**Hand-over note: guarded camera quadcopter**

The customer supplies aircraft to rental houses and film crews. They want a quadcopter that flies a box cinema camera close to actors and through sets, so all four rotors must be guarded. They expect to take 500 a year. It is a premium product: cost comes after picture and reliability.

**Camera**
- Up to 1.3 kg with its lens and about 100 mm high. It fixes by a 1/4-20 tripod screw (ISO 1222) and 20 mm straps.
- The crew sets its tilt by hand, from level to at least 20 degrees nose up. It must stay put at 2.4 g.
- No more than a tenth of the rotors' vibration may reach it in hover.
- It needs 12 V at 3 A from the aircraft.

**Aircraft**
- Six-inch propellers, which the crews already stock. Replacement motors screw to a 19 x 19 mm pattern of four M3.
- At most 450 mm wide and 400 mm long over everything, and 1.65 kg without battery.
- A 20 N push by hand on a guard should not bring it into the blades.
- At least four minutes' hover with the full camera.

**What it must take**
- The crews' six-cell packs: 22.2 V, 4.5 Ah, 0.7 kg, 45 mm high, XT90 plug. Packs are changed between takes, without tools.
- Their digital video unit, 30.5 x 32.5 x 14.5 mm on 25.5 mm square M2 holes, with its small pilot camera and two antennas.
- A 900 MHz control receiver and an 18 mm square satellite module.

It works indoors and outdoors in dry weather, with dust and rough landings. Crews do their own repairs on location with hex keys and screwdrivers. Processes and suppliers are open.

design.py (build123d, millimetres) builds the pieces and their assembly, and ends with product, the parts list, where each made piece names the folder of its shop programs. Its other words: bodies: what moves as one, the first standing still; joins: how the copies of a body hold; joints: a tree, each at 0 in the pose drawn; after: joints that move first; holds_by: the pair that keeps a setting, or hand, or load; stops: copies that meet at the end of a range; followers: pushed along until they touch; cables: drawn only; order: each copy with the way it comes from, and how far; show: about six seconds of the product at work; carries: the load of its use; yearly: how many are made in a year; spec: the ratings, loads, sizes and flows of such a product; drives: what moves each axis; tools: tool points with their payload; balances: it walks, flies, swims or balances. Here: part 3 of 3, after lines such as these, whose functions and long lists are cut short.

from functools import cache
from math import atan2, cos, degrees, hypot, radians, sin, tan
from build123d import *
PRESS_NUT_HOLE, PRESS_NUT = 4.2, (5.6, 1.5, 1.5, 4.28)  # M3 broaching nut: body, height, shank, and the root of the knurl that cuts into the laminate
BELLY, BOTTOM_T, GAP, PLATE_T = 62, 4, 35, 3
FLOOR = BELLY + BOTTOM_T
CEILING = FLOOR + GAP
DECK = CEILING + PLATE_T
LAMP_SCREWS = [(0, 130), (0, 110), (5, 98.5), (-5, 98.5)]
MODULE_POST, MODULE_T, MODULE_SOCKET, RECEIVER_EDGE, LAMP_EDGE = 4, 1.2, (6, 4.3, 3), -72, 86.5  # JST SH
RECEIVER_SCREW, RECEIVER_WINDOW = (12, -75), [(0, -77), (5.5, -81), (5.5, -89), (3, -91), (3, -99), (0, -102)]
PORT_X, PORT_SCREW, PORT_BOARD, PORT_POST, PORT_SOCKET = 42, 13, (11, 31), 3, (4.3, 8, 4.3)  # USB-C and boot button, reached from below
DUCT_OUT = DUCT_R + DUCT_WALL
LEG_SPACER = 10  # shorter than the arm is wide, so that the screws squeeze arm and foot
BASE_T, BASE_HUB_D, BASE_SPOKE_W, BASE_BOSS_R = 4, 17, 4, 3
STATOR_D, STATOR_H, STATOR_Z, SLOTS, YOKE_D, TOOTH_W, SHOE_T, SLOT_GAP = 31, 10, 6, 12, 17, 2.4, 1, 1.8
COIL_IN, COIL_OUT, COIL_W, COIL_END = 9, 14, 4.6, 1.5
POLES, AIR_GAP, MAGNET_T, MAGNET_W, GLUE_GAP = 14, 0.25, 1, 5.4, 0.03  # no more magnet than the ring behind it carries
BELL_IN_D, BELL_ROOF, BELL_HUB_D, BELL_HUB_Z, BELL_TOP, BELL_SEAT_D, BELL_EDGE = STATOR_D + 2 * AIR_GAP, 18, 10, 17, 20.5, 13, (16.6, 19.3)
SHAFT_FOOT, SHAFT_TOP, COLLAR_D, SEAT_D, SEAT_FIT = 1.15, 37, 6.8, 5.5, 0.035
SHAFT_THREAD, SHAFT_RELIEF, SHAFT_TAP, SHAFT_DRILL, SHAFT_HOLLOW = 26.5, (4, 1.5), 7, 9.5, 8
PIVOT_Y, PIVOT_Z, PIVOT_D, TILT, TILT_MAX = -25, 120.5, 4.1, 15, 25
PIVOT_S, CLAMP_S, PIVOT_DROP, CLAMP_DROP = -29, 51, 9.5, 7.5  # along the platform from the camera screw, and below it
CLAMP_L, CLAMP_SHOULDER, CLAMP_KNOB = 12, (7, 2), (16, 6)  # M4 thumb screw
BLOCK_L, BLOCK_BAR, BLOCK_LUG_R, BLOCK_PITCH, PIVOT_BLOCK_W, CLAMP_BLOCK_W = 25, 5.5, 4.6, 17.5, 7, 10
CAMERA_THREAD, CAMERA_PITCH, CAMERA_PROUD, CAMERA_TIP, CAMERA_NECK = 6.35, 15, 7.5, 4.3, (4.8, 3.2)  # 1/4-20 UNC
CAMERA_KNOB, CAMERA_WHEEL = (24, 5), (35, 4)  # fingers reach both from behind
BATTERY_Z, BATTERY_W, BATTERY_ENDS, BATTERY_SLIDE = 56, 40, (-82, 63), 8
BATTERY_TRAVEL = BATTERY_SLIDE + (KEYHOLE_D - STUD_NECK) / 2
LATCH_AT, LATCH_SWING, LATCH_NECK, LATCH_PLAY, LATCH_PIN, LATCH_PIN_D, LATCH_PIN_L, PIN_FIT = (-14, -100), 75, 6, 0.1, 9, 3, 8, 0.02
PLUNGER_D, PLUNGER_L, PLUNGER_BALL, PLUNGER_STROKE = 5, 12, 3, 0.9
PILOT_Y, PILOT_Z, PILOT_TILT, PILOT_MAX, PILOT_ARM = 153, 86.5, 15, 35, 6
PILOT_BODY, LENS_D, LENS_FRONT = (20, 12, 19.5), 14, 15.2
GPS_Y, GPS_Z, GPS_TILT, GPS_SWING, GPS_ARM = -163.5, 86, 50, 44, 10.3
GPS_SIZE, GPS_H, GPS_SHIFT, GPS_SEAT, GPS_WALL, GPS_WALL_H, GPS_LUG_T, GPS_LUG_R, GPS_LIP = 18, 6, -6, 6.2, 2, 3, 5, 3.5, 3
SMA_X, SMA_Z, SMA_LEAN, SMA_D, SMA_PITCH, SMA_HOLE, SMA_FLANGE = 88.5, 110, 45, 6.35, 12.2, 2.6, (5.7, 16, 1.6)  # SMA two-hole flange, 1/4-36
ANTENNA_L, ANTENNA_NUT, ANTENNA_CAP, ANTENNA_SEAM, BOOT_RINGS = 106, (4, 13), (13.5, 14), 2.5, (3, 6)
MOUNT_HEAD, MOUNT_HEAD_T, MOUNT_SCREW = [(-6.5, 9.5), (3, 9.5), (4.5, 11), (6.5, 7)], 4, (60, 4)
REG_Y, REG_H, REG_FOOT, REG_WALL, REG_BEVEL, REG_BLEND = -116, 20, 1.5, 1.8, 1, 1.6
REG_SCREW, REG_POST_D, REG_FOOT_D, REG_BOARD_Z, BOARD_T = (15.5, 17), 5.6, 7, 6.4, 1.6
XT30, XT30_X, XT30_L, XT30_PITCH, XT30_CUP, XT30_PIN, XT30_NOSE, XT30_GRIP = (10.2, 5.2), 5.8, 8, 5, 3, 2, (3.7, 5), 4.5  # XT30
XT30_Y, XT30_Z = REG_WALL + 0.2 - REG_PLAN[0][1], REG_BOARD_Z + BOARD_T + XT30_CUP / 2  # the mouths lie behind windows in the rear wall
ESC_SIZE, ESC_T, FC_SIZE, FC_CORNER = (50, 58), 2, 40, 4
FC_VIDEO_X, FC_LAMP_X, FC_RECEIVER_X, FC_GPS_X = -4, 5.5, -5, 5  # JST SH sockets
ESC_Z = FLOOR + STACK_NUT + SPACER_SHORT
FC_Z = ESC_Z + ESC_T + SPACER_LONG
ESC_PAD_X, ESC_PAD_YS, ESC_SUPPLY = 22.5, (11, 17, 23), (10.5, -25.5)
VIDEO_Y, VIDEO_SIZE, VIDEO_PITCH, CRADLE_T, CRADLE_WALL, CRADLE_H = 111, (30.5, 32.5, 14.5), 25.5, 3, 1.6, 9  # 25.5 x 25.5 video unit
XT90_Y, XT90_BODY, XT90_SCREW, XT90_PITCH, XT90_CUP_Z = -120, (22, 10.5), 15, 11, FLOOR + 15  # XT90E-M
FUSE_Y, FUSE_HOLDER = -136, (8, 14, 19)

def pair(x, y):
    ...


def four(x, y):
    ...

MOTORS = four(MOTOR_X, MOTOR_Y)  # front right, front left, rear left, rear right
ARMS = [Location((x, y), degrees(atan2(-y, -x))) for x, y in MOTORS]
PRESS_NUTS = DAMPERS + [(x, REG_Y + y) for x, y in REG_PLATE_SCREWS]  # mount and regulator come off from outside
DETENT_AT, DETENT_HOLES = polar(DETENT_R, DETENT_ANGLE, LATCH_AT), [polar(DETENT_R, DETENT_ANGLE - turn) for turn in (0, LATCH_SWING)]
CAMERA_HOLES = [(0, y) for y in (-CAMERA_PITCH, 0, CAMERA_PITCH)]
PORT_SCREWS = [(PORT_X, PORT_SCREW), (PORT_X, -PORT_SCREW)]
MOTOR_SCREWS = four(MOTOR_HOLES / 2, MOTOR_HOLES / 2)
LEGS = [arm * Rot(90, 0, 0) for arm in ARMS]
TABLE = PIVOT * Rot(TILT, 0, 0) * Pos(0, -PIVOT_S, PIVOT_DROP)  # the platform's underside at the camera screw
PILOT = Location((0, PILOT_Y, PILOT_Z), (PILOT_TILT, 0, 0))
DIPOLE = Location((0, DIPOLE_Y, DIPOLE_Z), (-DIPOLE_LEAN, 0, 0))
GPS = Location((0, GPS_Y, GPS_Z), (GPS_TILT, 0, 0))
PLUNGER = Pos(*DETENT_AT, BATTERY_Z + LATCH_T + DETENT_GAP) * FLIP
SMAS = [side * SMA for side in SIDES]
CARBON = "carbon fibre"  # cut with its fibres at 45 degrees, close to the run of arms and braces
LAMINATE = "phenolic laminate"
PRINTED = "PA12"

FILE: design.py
ROTOR_NAMES = ["front right rotor", "front left rotor", "rear left rotor", "rear right rotor"]
PROPELLERS = ["Propeller CW-1", "Propeller CCW-1", "Propeller CW-2", "Propeller CCW-2"]
BUMPERS = ["Bumper A-1", "Bumper B-1", "Bumper A-2", "Bumper B-2"]
ABOVE, BELOW, RIGHT, LEFT, ASTERN = [0, 0, 1], [0, 0, -1], [1, 0, 0], [-1, 0, 0], [0, -1, 0]


def made(material, finish, **more):
    return dict(material=material, finish=finish, **more)


def bought(name, finish=None, grams=None, material=None, threads=None, **more):
    return {k: v for k, v in dict(bought=name, finish=finish, grams=grams, material=material, threads=threads, **more).items() if v}


def thread(d, start, end, male=False, per_inch=0):
    return {"male": male, "d": d, "pitch": round(25.4 / per_inch, 3) if per_inch else {2: 0.4, 3: 0.5, 4: 0.7, 5: 0.8}[d], "from": list(start), "to": list(end)}


def names(piece, count, group=0):
    """The names of count copies; group picks the next such set."""
    return [f"{piece}-{group * count + k + 1}" for k in range(count)]


def spot(frame, *point):
    return [round(v, 2) for v in (frame * Pos(*point)).position]


def way(frame, *direction):
    return [round(v, 4) for v in (frame * Pos(*direction)).position - frame.position]


def put(what, side, travel=30, **more):
    return {"put": [what] if isinstance(what, str) else what, "from": side, "travel": travel, **more}


def aside(name, steps, side, travel):
    return [{"group": name, "steps": steps}, put("@" + name, side, travel)]


def first(name):
    return {"put": [name]}


def both_sides(copies_of, travel=20):
    """Copies that alternate between right and left, each put in from its side."""
    return [put(copies_of[0::2], RIGHT, travel), put(copies_of[1::2], LEFT, travel)]


WEAVE, BLACK, YELLOW, BLUE, BRIGHT, DARK_ALLOY, DARK_STEEL = "#505052 plastic", "#2b2b2c plastic", "#e3b422 plastic", "#2c4668 anodised aluminium", "stainless steel", "#2a2a2c anodised aluminium", "blackened steel"
STATOR_UNIT = "wound stator 3110, 12 slots, 1600 KV, 25.2 V 60 A peak"
ESC_UNIT = "four-channel brushless speed controller 80 A, 7 to 26 V, with heat sink"
PLUNGER_UNIT = "ball plunger M5 x 12, slot, steel, 6 to 12 N"
ANTENNA_UNIT = "5.8 GHz left-hand circular antenna with SMA plug"
pieces = {
    "Bottom plate": made(CARBON, WEAVE, threads=[thread(PLUNGER_D, (*DETENT_AT, 0), (*DETENT_AT, BOTTOM_T))]),
    "Top plate": made(LAMINATE, WEAVE),
    "Duct": made("PC GF20", "#232324 plastic"),  # 20 percent glass fibre
    "Bumper A": made("foam", "#333334 foam"),
    "Bumper B": made("foam", "#333334 foam"),
    "Leg plate": made(LAMINATE, WEAVE),
    "Foot": made(PRINTED, BLACK),
    "Motor base": made("aluminium 7075-T6", BLUE, threads=[thread(3, (*p, 0), (*p, BASE_T)) for p in MOTOR_SCREWS]),
    "Bell": made("aluminium 7075-T6", BLUE),
    "Flux ring": made("mild steel S235", "#2c4668 paint"),
    "Motor shaft": made("titanium grade 2", "titanium", threads=[thread(5, (0, 0, SHAFT_THREAD), (0, 0, SHAFT_TOP), True), thread(3, (0, 0, SHAFT_FOOT), (0, 0, SHAFT_FOOT + SHAFT_TAP))]),
    "Propeller CW": made("PC", "#77787b plastic"),
    "Propeller CCW": made("PC", "#77787b plastic"),
    "Mount base": made(LAMINATE, WEAVE),
    # The six dampers give about 250 N/mm, or 65 Hz with the camera; the mount floats on them, though it is listed with the frame
    "Damper bush": made("silicone", "#2b2b2c rubber"),  # 30 Shore A
    "Damper ring": made("foam", "#e2e2e2 foam"),  # silicone sponge
    "Damper post": made("aluminium 6061-T6", "aluminium"),
    "Pivot bracket": made("aluminium 6061-T6", DARK_ALLOY),
    "Cheek block": made("aluminium 6061-T6", DARK_ALLOY),
    "Cheek": made(LAMINATE, WEAVE),
    "Platform": made(LAMINATE, "#6c6c6e plastic", threads=[thread(CAMERA_THREAD, (*p, 0), (*p, PLATE_T), per_inch=20) for p in CAMERA_HOLES]),
    "Pivot block": made("aluminium 6061-T6", DARK_ALLOY),
    "Clamp block": made("aluminium 6061-T6", DARK_ALLOY, threads=[thread(4, (0, 0, -CLAMP_BLOCK_W / 2), (0, 0, CLAMP_BLOCK_W / 2)),
                                                                  *[thread(3, (s * BLOCK_PITCH / 2, CLAMP_DROP, 0), (s * BLOCK_PITCH / 2, CLAMP_DROP - BLOCK_BAR, 0)) for s in (1, -1)]]),
    "Battery plate": made(LAMINATE, WEAVE),
    "Battery pad": made("rubber EPDM", "#2b2b2c rubber"),  # self-adhesive
    "Battery cushion": made("foam", "#2b2b2c foam"),  # self-adhesive silicone sponge
    "Battery stud": made("aluminium 6061-T6", DARK_ALLOY),
    "Latch": made("aluminium 7075-T6", DARK_ALLOY),
    "Latch post": made("aluminium 6061-T6", DARK_ALLOY),
    "Nose cheek": made("aluminium 6061-T6", "#3a3a3c anodised aluminium"),
    "Nose wing": made(PRINTED, BLACK),
    "Tail cheek right": made(PRINTED, BLACK),
    "Tail cheek left": made(PRINTED, BLACK),
    "GPS holder": made(PRINTED, BLACK),
    "Dipole holder": made(PRINTED, BLACK),
    "Antenna mount": made(PRINTED, BLACK),
    "Video cradle": made(PRINTED, BLACK),
    "Regulator plate": made(LAMINATE, "#3c3c3e plastic"),
    "Regulator tray": made("PA12", BLACK),
    "Regulator case": made("PA12", "#363638 plastic"),
    "Regulator board": made("FR4", "black"),
    "Flight controller": made("FR4", "black"),
    "Standoff": bought("aluminium round spacer M3 x 35, threaded, outside 6", DARK_ALLOY, 2, "aluminium", [thread(3, (0, 0, 0), (0, 0, GAP))]),
    "Leg spacer": bought("aluminium round spacer M3 x 10, threaded, outside 6", DARK_ALLOY, 0.6, "aluminium", [thread(3, (0, 0, 0), (0, 0, LEG_SPACER))]),
    "Stator": bought(STATOR_UNIT, "#4b5a52 paint", 26, "electrical steel M270-35A"),
    "Winding": bought(STATOR_UNIT, "copper", 15, "copper"),
    "Magnet": bought("arc magnet N52H, 10 x 5.4 x 1", "nickel", 0.41, "neodymium"),
    "Bearing outer ring": bought("BEARING 685"),
    "Bearing inner ring": bought("BEARING 685"),
    "Shaft O-ring": bought("ORING 5x1"),
    "Shaft washer": bought("ISO7089 M3", "brass"),
    "Propeller nut": bought("aluminium flanged locknut M5", "#3f5f8c anodised aluminium", 0.9, "aluminium", [thread(5, (0, 0, 0), (0, 0, 7))]),
    "Camera screw": bought("captive thumb screw 1/4-20 UNC, steel in a knurled nylon knob", BRIGHT, 6, "stainless steel",
                           [thread(CAMERA_THREAD, (0, 0, -CAMERA_WHEEL[1]), (0, 0, PLATE_T + CAMERA_PROUD - CAMERA_TIP - CAMERA_NECK[1]), True, 20)]),
    "Lock wheel": bought("knurled aluminium lock nut 1/4-20 UNC, 35 x 4", DARK_ALLOY, 10, "aluminium", [thread(CAMERA_THREAD, (0, 0, -CAMERA_WHEEL[1]), (0, 0, 0), per_inch=20)]),
    "Clamp screw": bought("thumb screw M4 x 12, steel in a knurled nylon knob 16 x 6", BRIGHT, 3, "stainless steel", [thread(4, (0, 0, -CLAMP_L), (0, 0, 0), True)]),  # set by hand, without threadlocker
    "Cheek washer": bought("aluminium cup washer M4, 9.5 x 2.4", "aluminium", 0.3, "aluminium"),
    "Battery strap": bought("hook-and-loop battery strap 20 x 250", "#2b2b2c fabric", 4, "fabric"),

    "Detent": bought(PLUNGER_UNIT, DARK_STEEL, 1.4, "steel", [thread(PLUNGER_D, (0, 0, -PLUNGER_L), (0, 0, 0), True)]),
    "Detent ball": bought(PLUNGER_UNIT, BRIGHT, 0.11, "steel"),
    "Latch spring": bought("disc spring DIN 2093 C, 12.5 x 6.2 x 0.35, 151 N", DARK_STEEL, 0.25, "spring steel 51CrV4", flexible=True),
    "GPS washer": bought("ISO7089 M2", DARK_STEEL),
    "GPS spring washer": bought("DIN137 M2", DARK_STEEL),
    "Latch pin": bought("ISO2338 3x8"),
    "Pilot camera": bought("O3 pilot camera, 155 degrees, 3.3 V from the video unit", "#39393b plastic", 8.4, "aluminium", [thread(2, (s * PILOT_BODY[0] / 2, 0, z), (s * (PILOT_BODY[0] / 2 - 4.5), 0, z)) for s in (1, -1) for z in (0, -PILOT_ARM)]),
    "Pilot camera spacer": bought("nylon spacer 2.2 x 5 x 1.5", BLACK, 0.1, "PA6"),
    "Video unit": bought("O3 video transmitter 7.4 to 26.4 V, 9 W", "#8b8d90 paint", 28, "aluminium", [thread(2, (*p, 0), (*p, 5)) for p in four(VIDEO_PITCH / 2, VIDEO_PITCH / 2)]),
    "GPS module": bought("GPS and Galileo module 5 V 50 mA", "#3d3d3f plastic", 6, "ABS"),
    "Receiver": bought("900 MHz control receiver 5 V 100 mA", "#1d2a20 plastic", 4, "FR4", [thread(2, (*p, 0), (*p, -MODULE_POST - MODULE_T)) for p in pair(*RECEIVER_SCREW)]),
    "Lamp board": bought("buzzer and LED module 5 V 150 mA", "#e8e8e8 plastic", 4, "FR4", [thread(2, (*p, 0), (*p, -MODULE_POST - MODULE_T)) for p in LAMP_SCREWS]),
    "Dipole": bought("900 MHz T antenna", "#333335 plastic", 3.5, "TPU"),
    "SMA socket": bought("SMA socket with two-hole flange", "gold", 3, "brass", [thread(SMA_D, (0, 0, MOUNT_HEAD_T + 2), (0, 0, MOUNT_HEAD_T + ANTENNA_NUT[0] + 4.5), True, 36)]),
    "Antenna nut": bought(ANTENNA_UNIT, "gold", 2.5, "brass", [thread(SMA_D, (0, 0, ANTENNA_NUT[0]), (0, 0, ANTENNA_NUT[0] + 4.5), per_inch=36)]),
    "Video antenna": bought(ANTENNA_UNIT, "#3a3a3c plastic", 5, "PC"),
    "XT30 inlet": bought("XT30 male board connector 15 A", YELLOW, 1, "PA6"),
    "XT30 outlet": bought("XT30 female board connector 15 A", YELLOW, 1, "PA6"),
    "XT30 plug": bought("XT30 female lead connector 15 A", YELLOW, 1, "PA6"),
    "Cable tie": bought("cable tie 2.5 x 100, nylon, 80 N", BLACK, 0.3, "PA66", flexible=True),
    "Battery socket": bought("XT90E-M panel connector, 90 A", YELLOW, 11, "PA6", [thread(3, (*p, 0), (*p, 4)) for p in pair(XT90_SCREW, 0)]),
    "Fuse holder": bought("in-line fuse holder with mini blade fuse 5 A 32 V", BLACK, 3, "PA6"),
    "USB port": bought("USB-C extension board 5 V with boot button", "#1d2a20 plastic", 2, "FR4", [thread(2, (0, y, 0), (0, y, PORT_POST + MODULE_T)) for _, y in PORT_SCREWS]),
    "Speed controller": bought(ESC_UNIT, "#1b1b1d plastic", 30, "FR4"),
    "Heat sink": bought(ESC_UNIT, "aluminium", 4.5, "aluminium"),
    "Capacitor": bought("electrolytic capacitor 1000 uF 35 V, low ESR", "#1c1c30 plastic", 5, "aluminium"),
    "Short grommet": bought("silicone stack grommet M3 x 7.6 for a 4 mm hole", "#3b74c4 rubber", 0.2, "silicone"),
    "Long grommet": bought("silicone stack grommet M3 x 11 for a 4 mm hole", "#3b74c4 rubber", 0.3, "silicone"),
    **{name: bought("INSERT M2x3") for name in ("GPS insert", "Mount insert", "Case insert", "SMA insert")},
    **{name: bought("knurled broaching nut M3 for laminate, KF2 type", "zinc steel", 0.3, "steel", [thread(3, (0, 0, -PRESS_NUT[2]), (0, 0, PRESS_NUT[1]))]) for name in ("Press nut", "Bracket nut")},
    "Stack locknut": bought("ISO10511 M3"),
    "Stack nut": bought("ISO4032 M3"),
    # Screws in metal threads without a locknut or spring washer are set with threadlocker
    **{name + " screw": bought(size, BRIGHT) for name, size in {
        "Damper": "ISO7380 M3x18", "Pivot": "ISO7380 M4x14", "Cheek": "ISO7380 M4x12"}.items()},
    **{name + " screw": bought(size, "#77777a steel") for name, size in {
        "Deck": "ISO7380 M3x8", "Belly": "ISO7380 M3x10", "Tail": "ISO7380 M3x12", "Leg": "ISO7380 M3x6", "Motor": "ISO7380 M3x8", "Shaft": "ISO7380 M3x6",
        "Bracket": "ISO7380 M3x8", "Block": "ISO7380 M3x8", "Platform front": "ISO7380 M3x8", "Stud": "ISO7380 M3x8", "Stack": "ISO7380 M3x30", "Socket": "ISO7380 M3x8",
        "Pilot camera": "ISO7045 M2x10", "GPS": "ISO7045 M2x8", "SMA": "ISO7045 M2x5", "Video": "ISO7045 M2x10", "Module": "ISO7045 M2x8", "Port": "ISO7045 M2x8"}.items()},
    **{name + " screw": bought(size, DARK_STEEL) for name, size in {
        "Platform rear": "ISO10642 M3x8", "Regulator": "ISO10642 M3x8", "Mount": "ISO10642 M2x6", "Case": "ISO10642 M2x16"}.items()},
}
for name, piece in pieces.items():
    if "bought" not in piece:
        piece["folder"] = name.lower().replace(" ", "_")


def rotor_copies(k):
    single = ("Motor shaft", "Bell", "Flux ring", "Shaft O-ring", "Shaft washer", "Shaft screw", "Propeller nut")
    return [f"{piece}-{k + 1}" for piece in single] + [PROPELLERS[k]] + names("Bearing inner ring", 2, k) + names("Magnet", POLES, k)


def motor_joins(k):
    base, bell, ring = (f"{piece}-{k + 1}" for piece in ("Motor base", "Bell", "Flux ring"))
    return ([[f"Stator-{k + 1}", base, "glue"], [f"Motor shaft-{k + 1}", bell, "press"], [ring, bell, "press"], [BUMPERS[k], f"Duct-{k + 1}", "glue"]]
            + [[outer, base, "press"] for outer in names("Bearing outer ring", 2, k)] + [[magnet, ring, "glue"] for magnet in names("Magnet", POLES, k)])


def motor_steps(k):
    n = k + 1
    lower, upper = ([f"Bearing {ring} ring-{2 * k + i}" for ring in ("outer", "inner")] for i in (1, 2))
    rotor = [first(f"Bell-{n}"), put(f"Motor shaft-{n}", BELOW, 30), put(f"Flux ring-{n}", BELOW, 20), put(names("Magnet", POLES, k), BELOW, 20)]
    motor = [first(f"Motor base-{n}"), put(lower, BELOW, 15), put(upper, ABOVE, 15), put([f"Stator-{n}", f"Winding-{n}"], ABOVE, 20), *aside(f"rotor {n}", rotor, ABOVE, 40),
             put(f"Shaft O-ring-{n}", BELOW, 15), put(f"Shaft washer-{n}", BELOW, 15), put(f"Shaft screw-{n}", BELOW, 20)]
    return [*aside(f"motor {n}", motor, ABOVE, 30), put(names("Motor screw", 4, k), BELOW, 15)]


def leg_steps(k):
    near, far = way(LEGS[k], 0, 0, 1), way(LEGS[k], 0, 0, -1)
    plates, spacers, screws = names("Leg plate", 2, k), names("Leg spacer", 2, k), names("Leg screw", 4, k)
    return [*aside(f"leg {k + 1}", [first(plates[0]), put(spacers, far, 15), put(screws[:2], near, 10), put(f"Foot-{k + 1}", far, 15)], near, 30), put(plates[1], far, 20), put(screws[2:], far, 10)]


def antenna_mount_steps(k):
    back = way(SMAS[k], 0, 0, -1)
    inserts, screws = ([f"Mount {piece}-{i}" for i in ((1, 4), (2, 3))[k]] for piece in ("insert", "screw"))
    return [*aside(f"antenna mount {k + 1}", [first(f"Antenna mount-{k + 1}"), put(inserts, ABOVE, 10), put(names("SMA insert", 2, k), back, 8), put(f"SMA socket-{k + 1}", back, 30), put(names("SMA screw", 2, k), back, 12)], BELOW, 25), put(screws, ABOVE, 12)]


TABLE_UP, TABLE_DOWN = way(TABLE, 0, 0, 1), way(TABLE, 0, 0, -1)
regulator_steps = [
    first("Regulator plate-1"), put("Regulator tray-1", ABOVE),
    *aside("converter", [first("Regulator board-1"), put(["XT30 inlet-1", "XT30 outlet-1"], ABOVE, 10)], ABOVE, 20),
    *aside("case", [first("Regulator case-1"), put(names("Case insert", 4), BELOW, 15)], ABOVE, 30), put(names("Case screw", 4), BELOW, 20)]
mount_steps = [
    first("Mount base-1"), put(names("Bracket nut", 4), BELOW, 10), put(names("Pivot bracket", 2), ABOVE), put(names("Bracket screw", 4), ABOVE),
    put(names("Cheek block", 2), ABOVE), put(names("Block screw", 4), BELOW, 15), put(names("Damper bush", 6), BELOW, 15), put(names("Damper ring", 6), ABOVE, 15), put(names("Damper post", 6), ABOVE, 20)]
deck_steps = [
    first("Top plate-1"), put(names("Press nut", len(PRESS_NUTS)), BELOW, 10), put(["Lamp board-1", "Receiver-1"], BELOW, 15), put(names("Module screw", 6), ABOVE, 12), *antenna_mount_steps(0), *antenna_mount_steps(1),
    *aside("regulator", regulator_steps, ABOVE, 30), put(names("Regulator screw", 3), ABOVE, 35),
    *aside("mount", mount_steps, ABOVE, 30), put(names("Damper screw", 6), ABOVE, 30)]
platform_steps = [
    first("Platform-1"), put(names("Pivot block", 2) + names("Clamp block", 2), TABLE_DOWN, 15), put(names("Platform rear screw", 4) + names("Platform front screw", 4), TABLE_UP, 15),
    *aside("camera screw", [first("Camera screw-1"), put("Lock wheel-1", TABLE_UP, 20)], TABLE_DOWN, 15)]
gps_steps = [
    first("GPS holder-1"), *both_sides(names("GPS insert", 4), 10), put("GPS module-1", way(GPS, 0, 0, 1), 12),
    *both_sides(["Tail cheek right-1", "Tail cheek left-1"]), *both_sides(names("GPS washer", 4), 8), *both_sides(names("GPS spring washer", 4), 8), *both_sides(names("GPS screw", 4), 12)]
nose_steps = [
    first("Pilot camera-1"), *both_sides(names("Pilot camera spacer", 4)), *both_sides(names("Nose cheek", 2)), *both_sides(names("Pilot camera screw", 4))]
order = [
    first("Bottom plate-1"),
    put(names("Standoff", 12), ABOVE, 40), put(names("Belly screw", 12)[2:], BELOW, 15),
    *aside("dipole", [first("Dipole holder-1"), put("Dipole-1", way(DIPOLE, 0, 0, -1), 25)], BELOW, 20), put(names("Tail screw", 2), BELOW, 20),
    *[step for k in range(4) for step in motor_steps(k) + leg_steps(k)],
    put(names("Stack screw", 4), BELOW, 35), put(names("Stack nut", 4), ABOVE), put(names("Battery stud", 4), BELOW, 12), put(names("Stud screw", 4), ABOVE, 15),
    put("Battery cushion-1", BELOW, 10),
    {"group": "battery plate", "steps": [first("Battery plate-1"), put(names("Battery pad", 2), BELOW, 10), {"put": names("Battery strap", 2), "in_place": "threaded"}]},
    {"put": ["@battery plate"], "path": [[0, -BATTERY_SLIDE, 0], [0, 0, -15]]},
    *aside("latch", [first("Latch-1"), put("Latch pin-1", ABOVE, 10), put("Latch post-1", BELOW, 10), put("Latch spring-1", ABOVE, 10), put("Latch spring-2", ABOVE, 10)], BELOW, 12), put("Stud screw-5", ABOVE, 15),
    put(["Detent-1", "Detent ball-1"], ABOVE, 15), put("USB port-1", ABOVE, 15), put(names("Port screw", 2), BELOW, 15),
    *aside("speed controller", [{"put": ["Speed controller-1", "Heat sink-1"]}, put(names("Long grommet", 4), ABOVE, 12)], ABOVE, 30),
    put("Capacitor-1", ABOVE), {"put": ["Cable tie-1"], "in_place": "tied"}, put("Battery socket-1", ABOVE), put(names("Socket screw", 2), BELOW, 15), put("Fuse holder-1", ABOVE),
    *aside("flight controller", [first("Flight controller-1"), put(names("Short grommet", 4), ABOVE, 12)], ABOVE, 30), put(names("Stack locknut", 4), ABOVE),
    put("Video cradle-1", ABOVE), put("Video unit-1", ABOVE), put(names("Video screw", 4), BELOW, 15),
    *aside("nose", nose_steps, ABOVE, 45), put(names("Belly screw", 2), BELOW, 15), put(names("Nose wing", 2), ABOVE, 45), *aside("tail", gps_steps, ABOVE, 45),
    *[step for k in range(4) for step in aside(f"duct {k + 1}", [first(f"Duct-{k + 1}"), put(BUMPERS[k], BELOW, 45)], ABOVE, 50)],
    *aside("deck", deck_steps, ABOVE, 40), put(names("Deck screw", 14), ABOVE, 15), put("XT30 plug-1", ASTERN, 15),
    *aside("platform", platform_steps, ABOVE, 40), *both_sides(names("Cheek", 2), 10), *both_sides(names("Cheek washer", 6), 10),
    *both_sides(names("Pivot screw", 2) + names("Clamp screw", 2) + names("Cheek screw", 2), 16),
    *[put([f"Antenna nut-{k + 1}", f"Video antenna-{k + 1}"], way(SMAS[k], 0, 0, 1), 20) for k in range(2)],
    *[{"put": [name], "path": [[0, 0, SHAFT_TOP - BELL_TOP + 0.5], [x, 0, 0]]} for name, (x, _) in zip(PROPELLERS, MOTORS)], put(names("Propeller nut", 4), ABOVE, 20)]


def cable(d, colour, corners, end="frame"):
    """A lead along corners, each rounded to a little over three diameters; its last point lies on the body named end."""
    points = [Vector(*p) for p in corners]
    runs = [(b - a).normalized() for a, b in zip(points, points[1:])]
    through = [(points[0], runs[0])]
    for corner, before, after in zip(points[1:], runs, runs[1:]):
        reach = max(3.3 * d * tan(radians(before.get_angle(after)) / 2), 1.5)
        through += [(corner - before * reach, before), (corner + after * reach, after)]
    through.append((points[-1], runs[-1]))
    bodies = ["frame"] * (len(through) - 1) + [end]
    return {"d": d, "finish": colour + " rubber", "through": [[body, [round(v, 2) for v in p], [round(v, 3) for v in run]] for body, (p, run) in zip(bodies, through)]}


def cores(middle, *colours):
    """The cores of a flat harness, at the 1 mm pitch of its JST SH plugs."""
    return [(middle + k - (len(colours) - 1) / 2, colour) for k, colour in enumerate(colours)]


def service_loop(way, socket, far):
    """The y and z of a harness from the flight controller to a board under the deck, folded so that the deck lifts 100 mm; way is 1 forward and -1 aft."""
    high = PLUG_Z + 2 * FOLD
    return [(way * y, z) for y, z in ((PLUG_EDGE, PLUG_Z), (far, PLUG_Z), (far, PLUG_Z + FOLD), (FOLD_BACK, PLUG_Z + FOLD), (FOLD_BACK, high), (far - 6, high), (far + 2, MODULE_Z))] + [(socket, MODULE_Z)]


def motor_leads(k):
    sx, sy = (1 if v > 0 else -1 for v in MOTORS[k])
    lying, pad = FLOOR + LEAD_D / 2 + 0.3, ESC_Z + ESC_T + 0.3 + LEAD_D / 2  # a flat braided sleeve, not drawn, keeps the three off the carbon
    for n, y in zip((1, 0, -1), ESC_PAD_YS):
        across = n * sx * sy * (LEAD_D + 0.1)
        along_arm = [spot(ARMS[k], x, across, z) for x, z in ((COIL_IN + 1, FLOOR + STATOR_Z - COIL_END - LEAD_D / 2), (19, lying), (DUCT_OUT + 2, lying))]
        yield cable(LEAD_D, "black", along_arm + [(sx * (ESC_PAD_X + 7 + n), sy * (y + 4 + n), pad + 0.2), (sx * ESC_PAD_X, sy * y, pad)])


# Rails. Pack (not drawn): six cells, 22.2 V (25.2 V full), through the XT90 socket and two 10 AWG leads to the speed controller; 47 A hovering at full load.
#   The flight controller reads the current and holds the four motors together to the socket's 90 A, or 170 A for 3 s. This path has no fuse, since one that
#   blew would drop the aircraft; the buzzer sounds at low voltage.
#   Each motor: one 80 A channel of the speed controller, three 16 AWG silicone leads along its arm; no brake or encoder, the channel senses back-EMF.
#   Flight controller: pack voltage behind a suppressor diode, four throttle signals, current and telemetry over the flat harness. Behind a 1 A fuse its 5 V rail
#   feeds receiver, satellite module and lamp board, and its 3.3 V rail processor, gyro, barometer and log memory.
#   Its three four-pin sockets all have 5 V on pin 1 and ground on pin 4; video unit, USB port and speed controller have five, six and eight pins.
#   USB port: 5 V on the bench, data and the boot button over a six-wire harness; diodes keep it off the pack's side.
#   Video unit: 12 V 0.75 A from a second converter with its own 1 A fuse, and a serial line, from the flight controller; it feeds the pilot camera and both antennas by coaxial leads.
#   Payload: 12 V 3 A at the regulator's outlet; two 18 AWG leads run from the XT90 socket to the plug in its inlet, the red one through a 5 A fuse beside the socket.
#   Stop: the radio's disarm switch or loss of link stops all four channels; unplugging the pack isolates everything.
CORE_D, FEED_D, LEAD_D, SUPPLY_D, MODULE_Z = 0.9, 2.2, 3, 5.5, CEILING - MODULE_POST - MODULE_T - MODULE_SOCKET[2] / 2
PLUG_Z, PLUG_EDGE, FOLD, FOLD_BACK = FC_Z + BOARD_T + 1.5, FC_SIZE / 2 - 0.5, 6.2, 25
SUPPLY_Z, FEED_Z, FEED_LOOP, FEED_X = ESC_Z + ESC_T + 0.3 + SUPPLY_D / 2, DECK + PLATE_T + XT30_Z, -151.5, (-XT30_X - XT30_PITCH / 2, -XT30_X + XT30_PITCH / 2)
cables = [
    *[lead for k in range(4) for lead in motor_leads(k)],
    *[cable(SUPPLY_D, colour, [(s * XT90_PITCH / 2, XT90_Y + 2.2, XT90_CUP_Z), (s * XT90_PITCH / 2, -100, XT90_CUP_Z), (s * ESC_SUPPLY[0], -65, XT90_CUP_Z - 2), (s * ESC_SUPPLY[0], -40, SUPPLY_Z), (s * ESC_SUPPLY[0], ESC_SUPPLY[1], SUPPLY_Z)])
      for s, colour in ((-1, "red"), (1, "black"))],
    cable(FEED_D, "red", [(-XT90_PITCH / 2, y, XT90_CUP_Z) for y in (XT90_Y - 2.2, FUSE_Y + FUSE_HOLDER[1] / 2)]),
    *[cable(FEED_D, colour, start + [(x, FEED_LOOP, FEED_Z), (x, REG_Y + XT30_Y - XT30_GRIP, FEED_Z)]) for colour, x, start in (
        ("red", FEED_X[0], [(-XT90_PITCH / 2, y, XT90_CUP_Z) for y in (FUSE_Y - FUSE_HOLDER[1] / 2, FEED_LOOP)]),
        ("black", FEED_X[1], [(XT90_PITCH / 2, XT90_Y - 2.2, XT90_CUP_Z), (0, -139, CEILING - 4), (0, FEED_LOOP, CEILING - 4)]))],
    *[cable(CORE_D, colour, [(PLUG_EDGE, y, PLUG_Z), (PORT_X, y, PLUG_Z), (PORT_X, y, FLOOR + PORT_POST + MODULE_T + PORT_SOCKET[2])])
      for y, colour in cores(0, "red", "black", "white", "green", "yellow", "grey")],
    *[cable(CORE_D, colour, [(x, y, z) for x, z in ((-ESC_PAD_X - 2.25, ESC_Z + ESC_T + 1.5), (-31, ESC_Z + ESC_T + 1.5), (-31, PLUG_Z), (-PLUG_EDGE, PLUG_Z))])
      for y, colour in cores(0, "white", "white", "white", "white", "green", "yellow", "red", "black")],
    *[cable(CORE_D, colour, [(x, y, z) for y, z in ((PLUG_EDGE, PLUG_Z), (50, PLUG_Z), (75, FLOOR + 11), (VIDEO_Y - VIDEO_SIZE[1] / 2, FLOOR + 11))])
      for x, colour in cores(FC_VIDEO_X, "black", "grey", "white", "black", "red")],
    *[cable(CORE_D, colour, [(x, y, z) for y, z in service_loop(1, LAMP_EDGE, 74)]) for x, colour in cores(FC_LAMP_X, "black", "yellow", "white", "red")],
    *[cable(CORE_D, colour, [(x, y, z) for y, z in service_loop(-1, RECEIVER_EDGE, 63)]) for x, colour in cores(FC_RECEIVER_X, "red", "white", "yellow", "black")],
    *[cable(CORE_D, colour, [(FC_GPS_X + x, y, z) for y, z in ((-PLUG_EDGE, PLUG_Z), (-50, PLUG_Z), (-125, CEILING - 9), (-146, CEILING - 11))]
            + [(FC_GPS_X + x - 0.5, -156, CEILING - 3.5), spot(GPS, x, 9.5, GPS_SEAT + 1.5), spot(GPS, x, GPS_SHIFT + GPS_SIZE / 2, GPS_SEAT + 1.5)], "gps")
      for x, colour in cores(0, "red", "white", "yellow", "black")],
    # The coaxial leads to the deck have service loops too
    cable(1.2, "black", [(10, -91, CEILING - 5.8), (10, -104, CEILING - 5.8), (20, -104, 91), (20, -62, 89), (11, -62, 88), (11, -126, 88), (0, -149, 71), spot(DIPOLE, 0, 0, 23), spot(DIPOLE, 0, 0, 15)]),
    cable(1.6, "black", [(0, VIDEO_Y + VIDEO_SIZE[1] / 2, FLOOR + 11), (0, 135, FLOOR + 11), spot(PILOT, 0, -PILOT_BODY[1] / 2 - 7, 4), spot(PILOT, 0, -PILOT_BODY[1] / 2, 4)], "pilot camera"),
    *[cable(1.3, "black", [(s * 12, VIDEO_Y - VIDEO_SIZE[1] / 2, FLOOR + 14), (s * 12, 80, FLOOR + 14), (s * 14, 50, CEILING - 5), (s * 14, -38, CEILING - 5), (s * 27, -38, CEILING - 5), (s * 27, 0, CEILING - 9), spot(place, 0, 0, -25.5), spot(place, 0, 0, -MOUNT_HEAD_T - 6)])
      for s, place in zip((1, -1), SMAS)]]

product = {
    "name": "Ducted six-inch cinelifter quadcopter",
    "yearly": 500,
    "pieces": pieces,
    "bodies": {
        "frame": ["Bottom plate-1"],
        **{name: rotor_copies(k) for k, name in enumerate(ROTOR_NAMES)},
        "platform": ["Platform-1", "Camera screw-1", "Lock wheel-1", *names("Platform rear screw", 4), *names("Platform front screw", 4), *names("Cheek washer", 4),
                     *[name for piece in ("Pivot block", "Clamp block", "Pivot screw", "Clamp screw") for name in names(piece, 2)]],
        "pilot camera": ["Pilot camera-1", *names("Pilot camera spacer", 4), *names("Pilot camera screw", 4)],
        "gps": ["GPS holder-1", "GPS module-1", *names("GPS insert", 4), *names("GPS washer", 4), *names("GPS spring washer", 4), *names("GPS screw", 4)],
        "latch": ["Latch-1", "Latch pin-1"],
        "detent ball": ["Detent ball-1"],
        "battery plate": ["Battery plate-1", *names("Battery pad", 2), *names("Battery strap", 2)]},
    "joins": [
        *[join for k in range(4) for join in motor_joins(k)],
        *[[nut, "Top plate-1", "press"] for nut in names("Press nut", len(PRESS_NUTS))],
        *[[nut, "Mount base-1", "press"] for nut in names("Bracket nut", 4)],
        *[[pad, "Battery plate-1", "glue"] for pad in names("Battery pad", 2)],
        *[[strap, "Battery plate-1", "tie"] for strap in names("Battery strap", 2)], ["Battery cushion-1", "Bottom plate-1", "glue"],
        # The inserts are melted in
        *[[insert, "GPS holder-1", "press"] for insert in names("GPS insert", 4)],
        *[[insert, f"Antenna mount-{k + 1}", "press"] for k in range(2) for insert in names("SMA insert", 2, k)],
        *[[insert, "Regulator case-1", "press"] for insert in names("Case insert", 4)],
        *[[f"Mount insert-{i}", f"Antenna mount-{n}", "press"] for i, n in ((1, 1), (2, 2), (3, 2), (4, 1))],
        ["XT30 inlet-1", "Regulator board-1", "solder"], ["XT30 outlet-1", "Regulator board-1", "solder"], ["Capacitor-1", "Speed controller-1", "solder"],
        ["Cable tie-1", "Capacitor-1", "tie"], ["Dipole-1", "Dipole holder-1", "snap"], ["Latch pin-1", "Latch-1", "press"],
        ["GPS module-1", "GPS holder-1", "glue"], ["Fuse holder-1", "Bottom plate-1", "glue"],  # double-sided tape
        ["XT30 plug-1", "XT30 inlet-1", "press"]],  # its sprung contacts hold it, and it unplugs by hand
    "joints": [
        *[{"name": name, "type": "hinge", "on": "frame", "moves": name, "at": [x, y, FLOOR + STATOR_Z], "axis": ABOVE} for name, (x, y) in zip(ROTOR_NAMES, MOTORS)],
        {"name": "payload tilt", "type": "hinge", "on": "frame", "moves": "platform", "at": [0, PIVOT_Y, PIVOT_Z], "axis": RIGHT, "range": [-TILT, TILT_MAX - TILT], "holds_by": ["Cheek washer-3", "Cheek-1"]},
        {"name": "pilot camera tilt", "type": "hinge", "on": "frame", "moves": "pilot camera", "at": [0, PILOT_Y, PILOT_Z], "axis": RIGHT, "range": [-PILOT_TILT, PILOT_MAX - PILOT_TILT], "holds_by": ["Pilot camera spacer-1", "Nose cheek-1"]},
        {"name": "gps tilt", "type": "hinge", "on": "frame", "moves": "gps", "at": [0, GPS_Y, GPS_Z], "axis": RIGHT, "range": [-GPS_SWING, 0], "holds_by": ["GPS washer-3", "Tail cheek right-1"]},
        {"name": "latch", "type": "hinge", "on": "frame", "moves": "latch", "at": [*LATCH_AT, BATTERY_Z], "axis": ABOVE, "range": [0, LATCH_SWING], "holds_by": ["Detent ball-1", "Latch-1"]},
        {"name": "detent", "type": "slide", "on": "frame", "moves": "detent ball", "at": spot(PLUNGER), "axis": ABOVE, "range": [0, PLUNGER_STROKE]},
        # At the end of its slide the plate drops off through its keyholes, with the pack strapped to it
        {"name": "battery slide", "type": "slide", "on": "frame", "moves": "battery plate", "at": [0, 0, BATTERY_Z], "axis": ASTERN, "range": [0, BATTERY_TRAVEL], "after": {"latch": LATCH_SWING}}],
    "stops": [
        *[{"joint": "payload tilt", "at": end, "between": ["Clamp screw-1", "Cheek-1"]} for end in (-TILT, TILT_MAX - TILT)],
        *[{"joint": "pilot camera tilt", "at": end, "between": ["Pilot camera screw-3", "Nose cheek-1"]} for end in (-PILOT_TILT, PILOT_MAX - PILOT_TILT)],
        *[{"joint": "gps tilt", "at": end, "between": ["GPS screw-3", "Tail cheek right-1"]} for end in (-GPS_SWING, 0)],
        *[{"joint": "latch", "at": end, "between": ["Latch pin-1", "Bottom plate-1"]} for end in (0, LATCH_SWING)],
        *[{"joint": "battery slide", "at": end, "between": ["Battery plate-1", "Battery stud-1"]} for end in (0, BATTERY_TRAVEL)]],
    "followers": [{"joint": "detent", "between": ["Detent ball-1", "Latch-1"], "toward": -1}],
    # Direct drive, 0.006 N m/A: 35 A steady, 60 A peak, 27,000 rpm under load.
    "drives": [{"joint": name, "by": [f"Stator-{k + 1}", f"Flux ring-{k + 1}"], "rated": 0.21, "peak": 0.36, "speed": 27000 * 6} for k, name in enumerate(ROTOR_NAMES)],
    "tools": [{"on": "Platform-1", "at": spot(TABLE, 0, 0, PLATE_T), "payload_kg": 1.3}],
    "balances": True,
    "carries": [{"on": ["Platform-1"], "newtons": 13}, {"on": ["Battery plate-1"], "newtons": 7}],
    "cables": cables,
    "order": order,
    "show": [
        {"move": {"payload tilt": -TILT, "pilot camera tilt": -PILOT_TILT}, "seconds": 1},
        {"move": {"payload tilt": TILT_MAX - TILT, "pilot camera tilt": PILOT_MAX - PILOT_TILT, "gps tilt": -25}, "seconds": 1.2},
        {"move": {name: (-360, 360)[k % 2] for k, name in enumerate(ROTOR_NAMES)}, "seconds": 1.2},
        {"move": {name: (-2880, 2880)[k % 2] for k, name in enumerate(ROTOR_NAMES)}, "seconds": 3, "steady": True}],
    "spec": {"grams": 1526, "volts": 22.2, "mates": [["Bottom plate-1", "holes 19"]],
             "loads": [{"on": "Motor base-1", "newtons": 20, "way": ABOVE}, {"on": "Platform-1", "newtons": 31, "way": BELOW}]},  # one rotor's full thrust, and the payload at 2.4 g
}
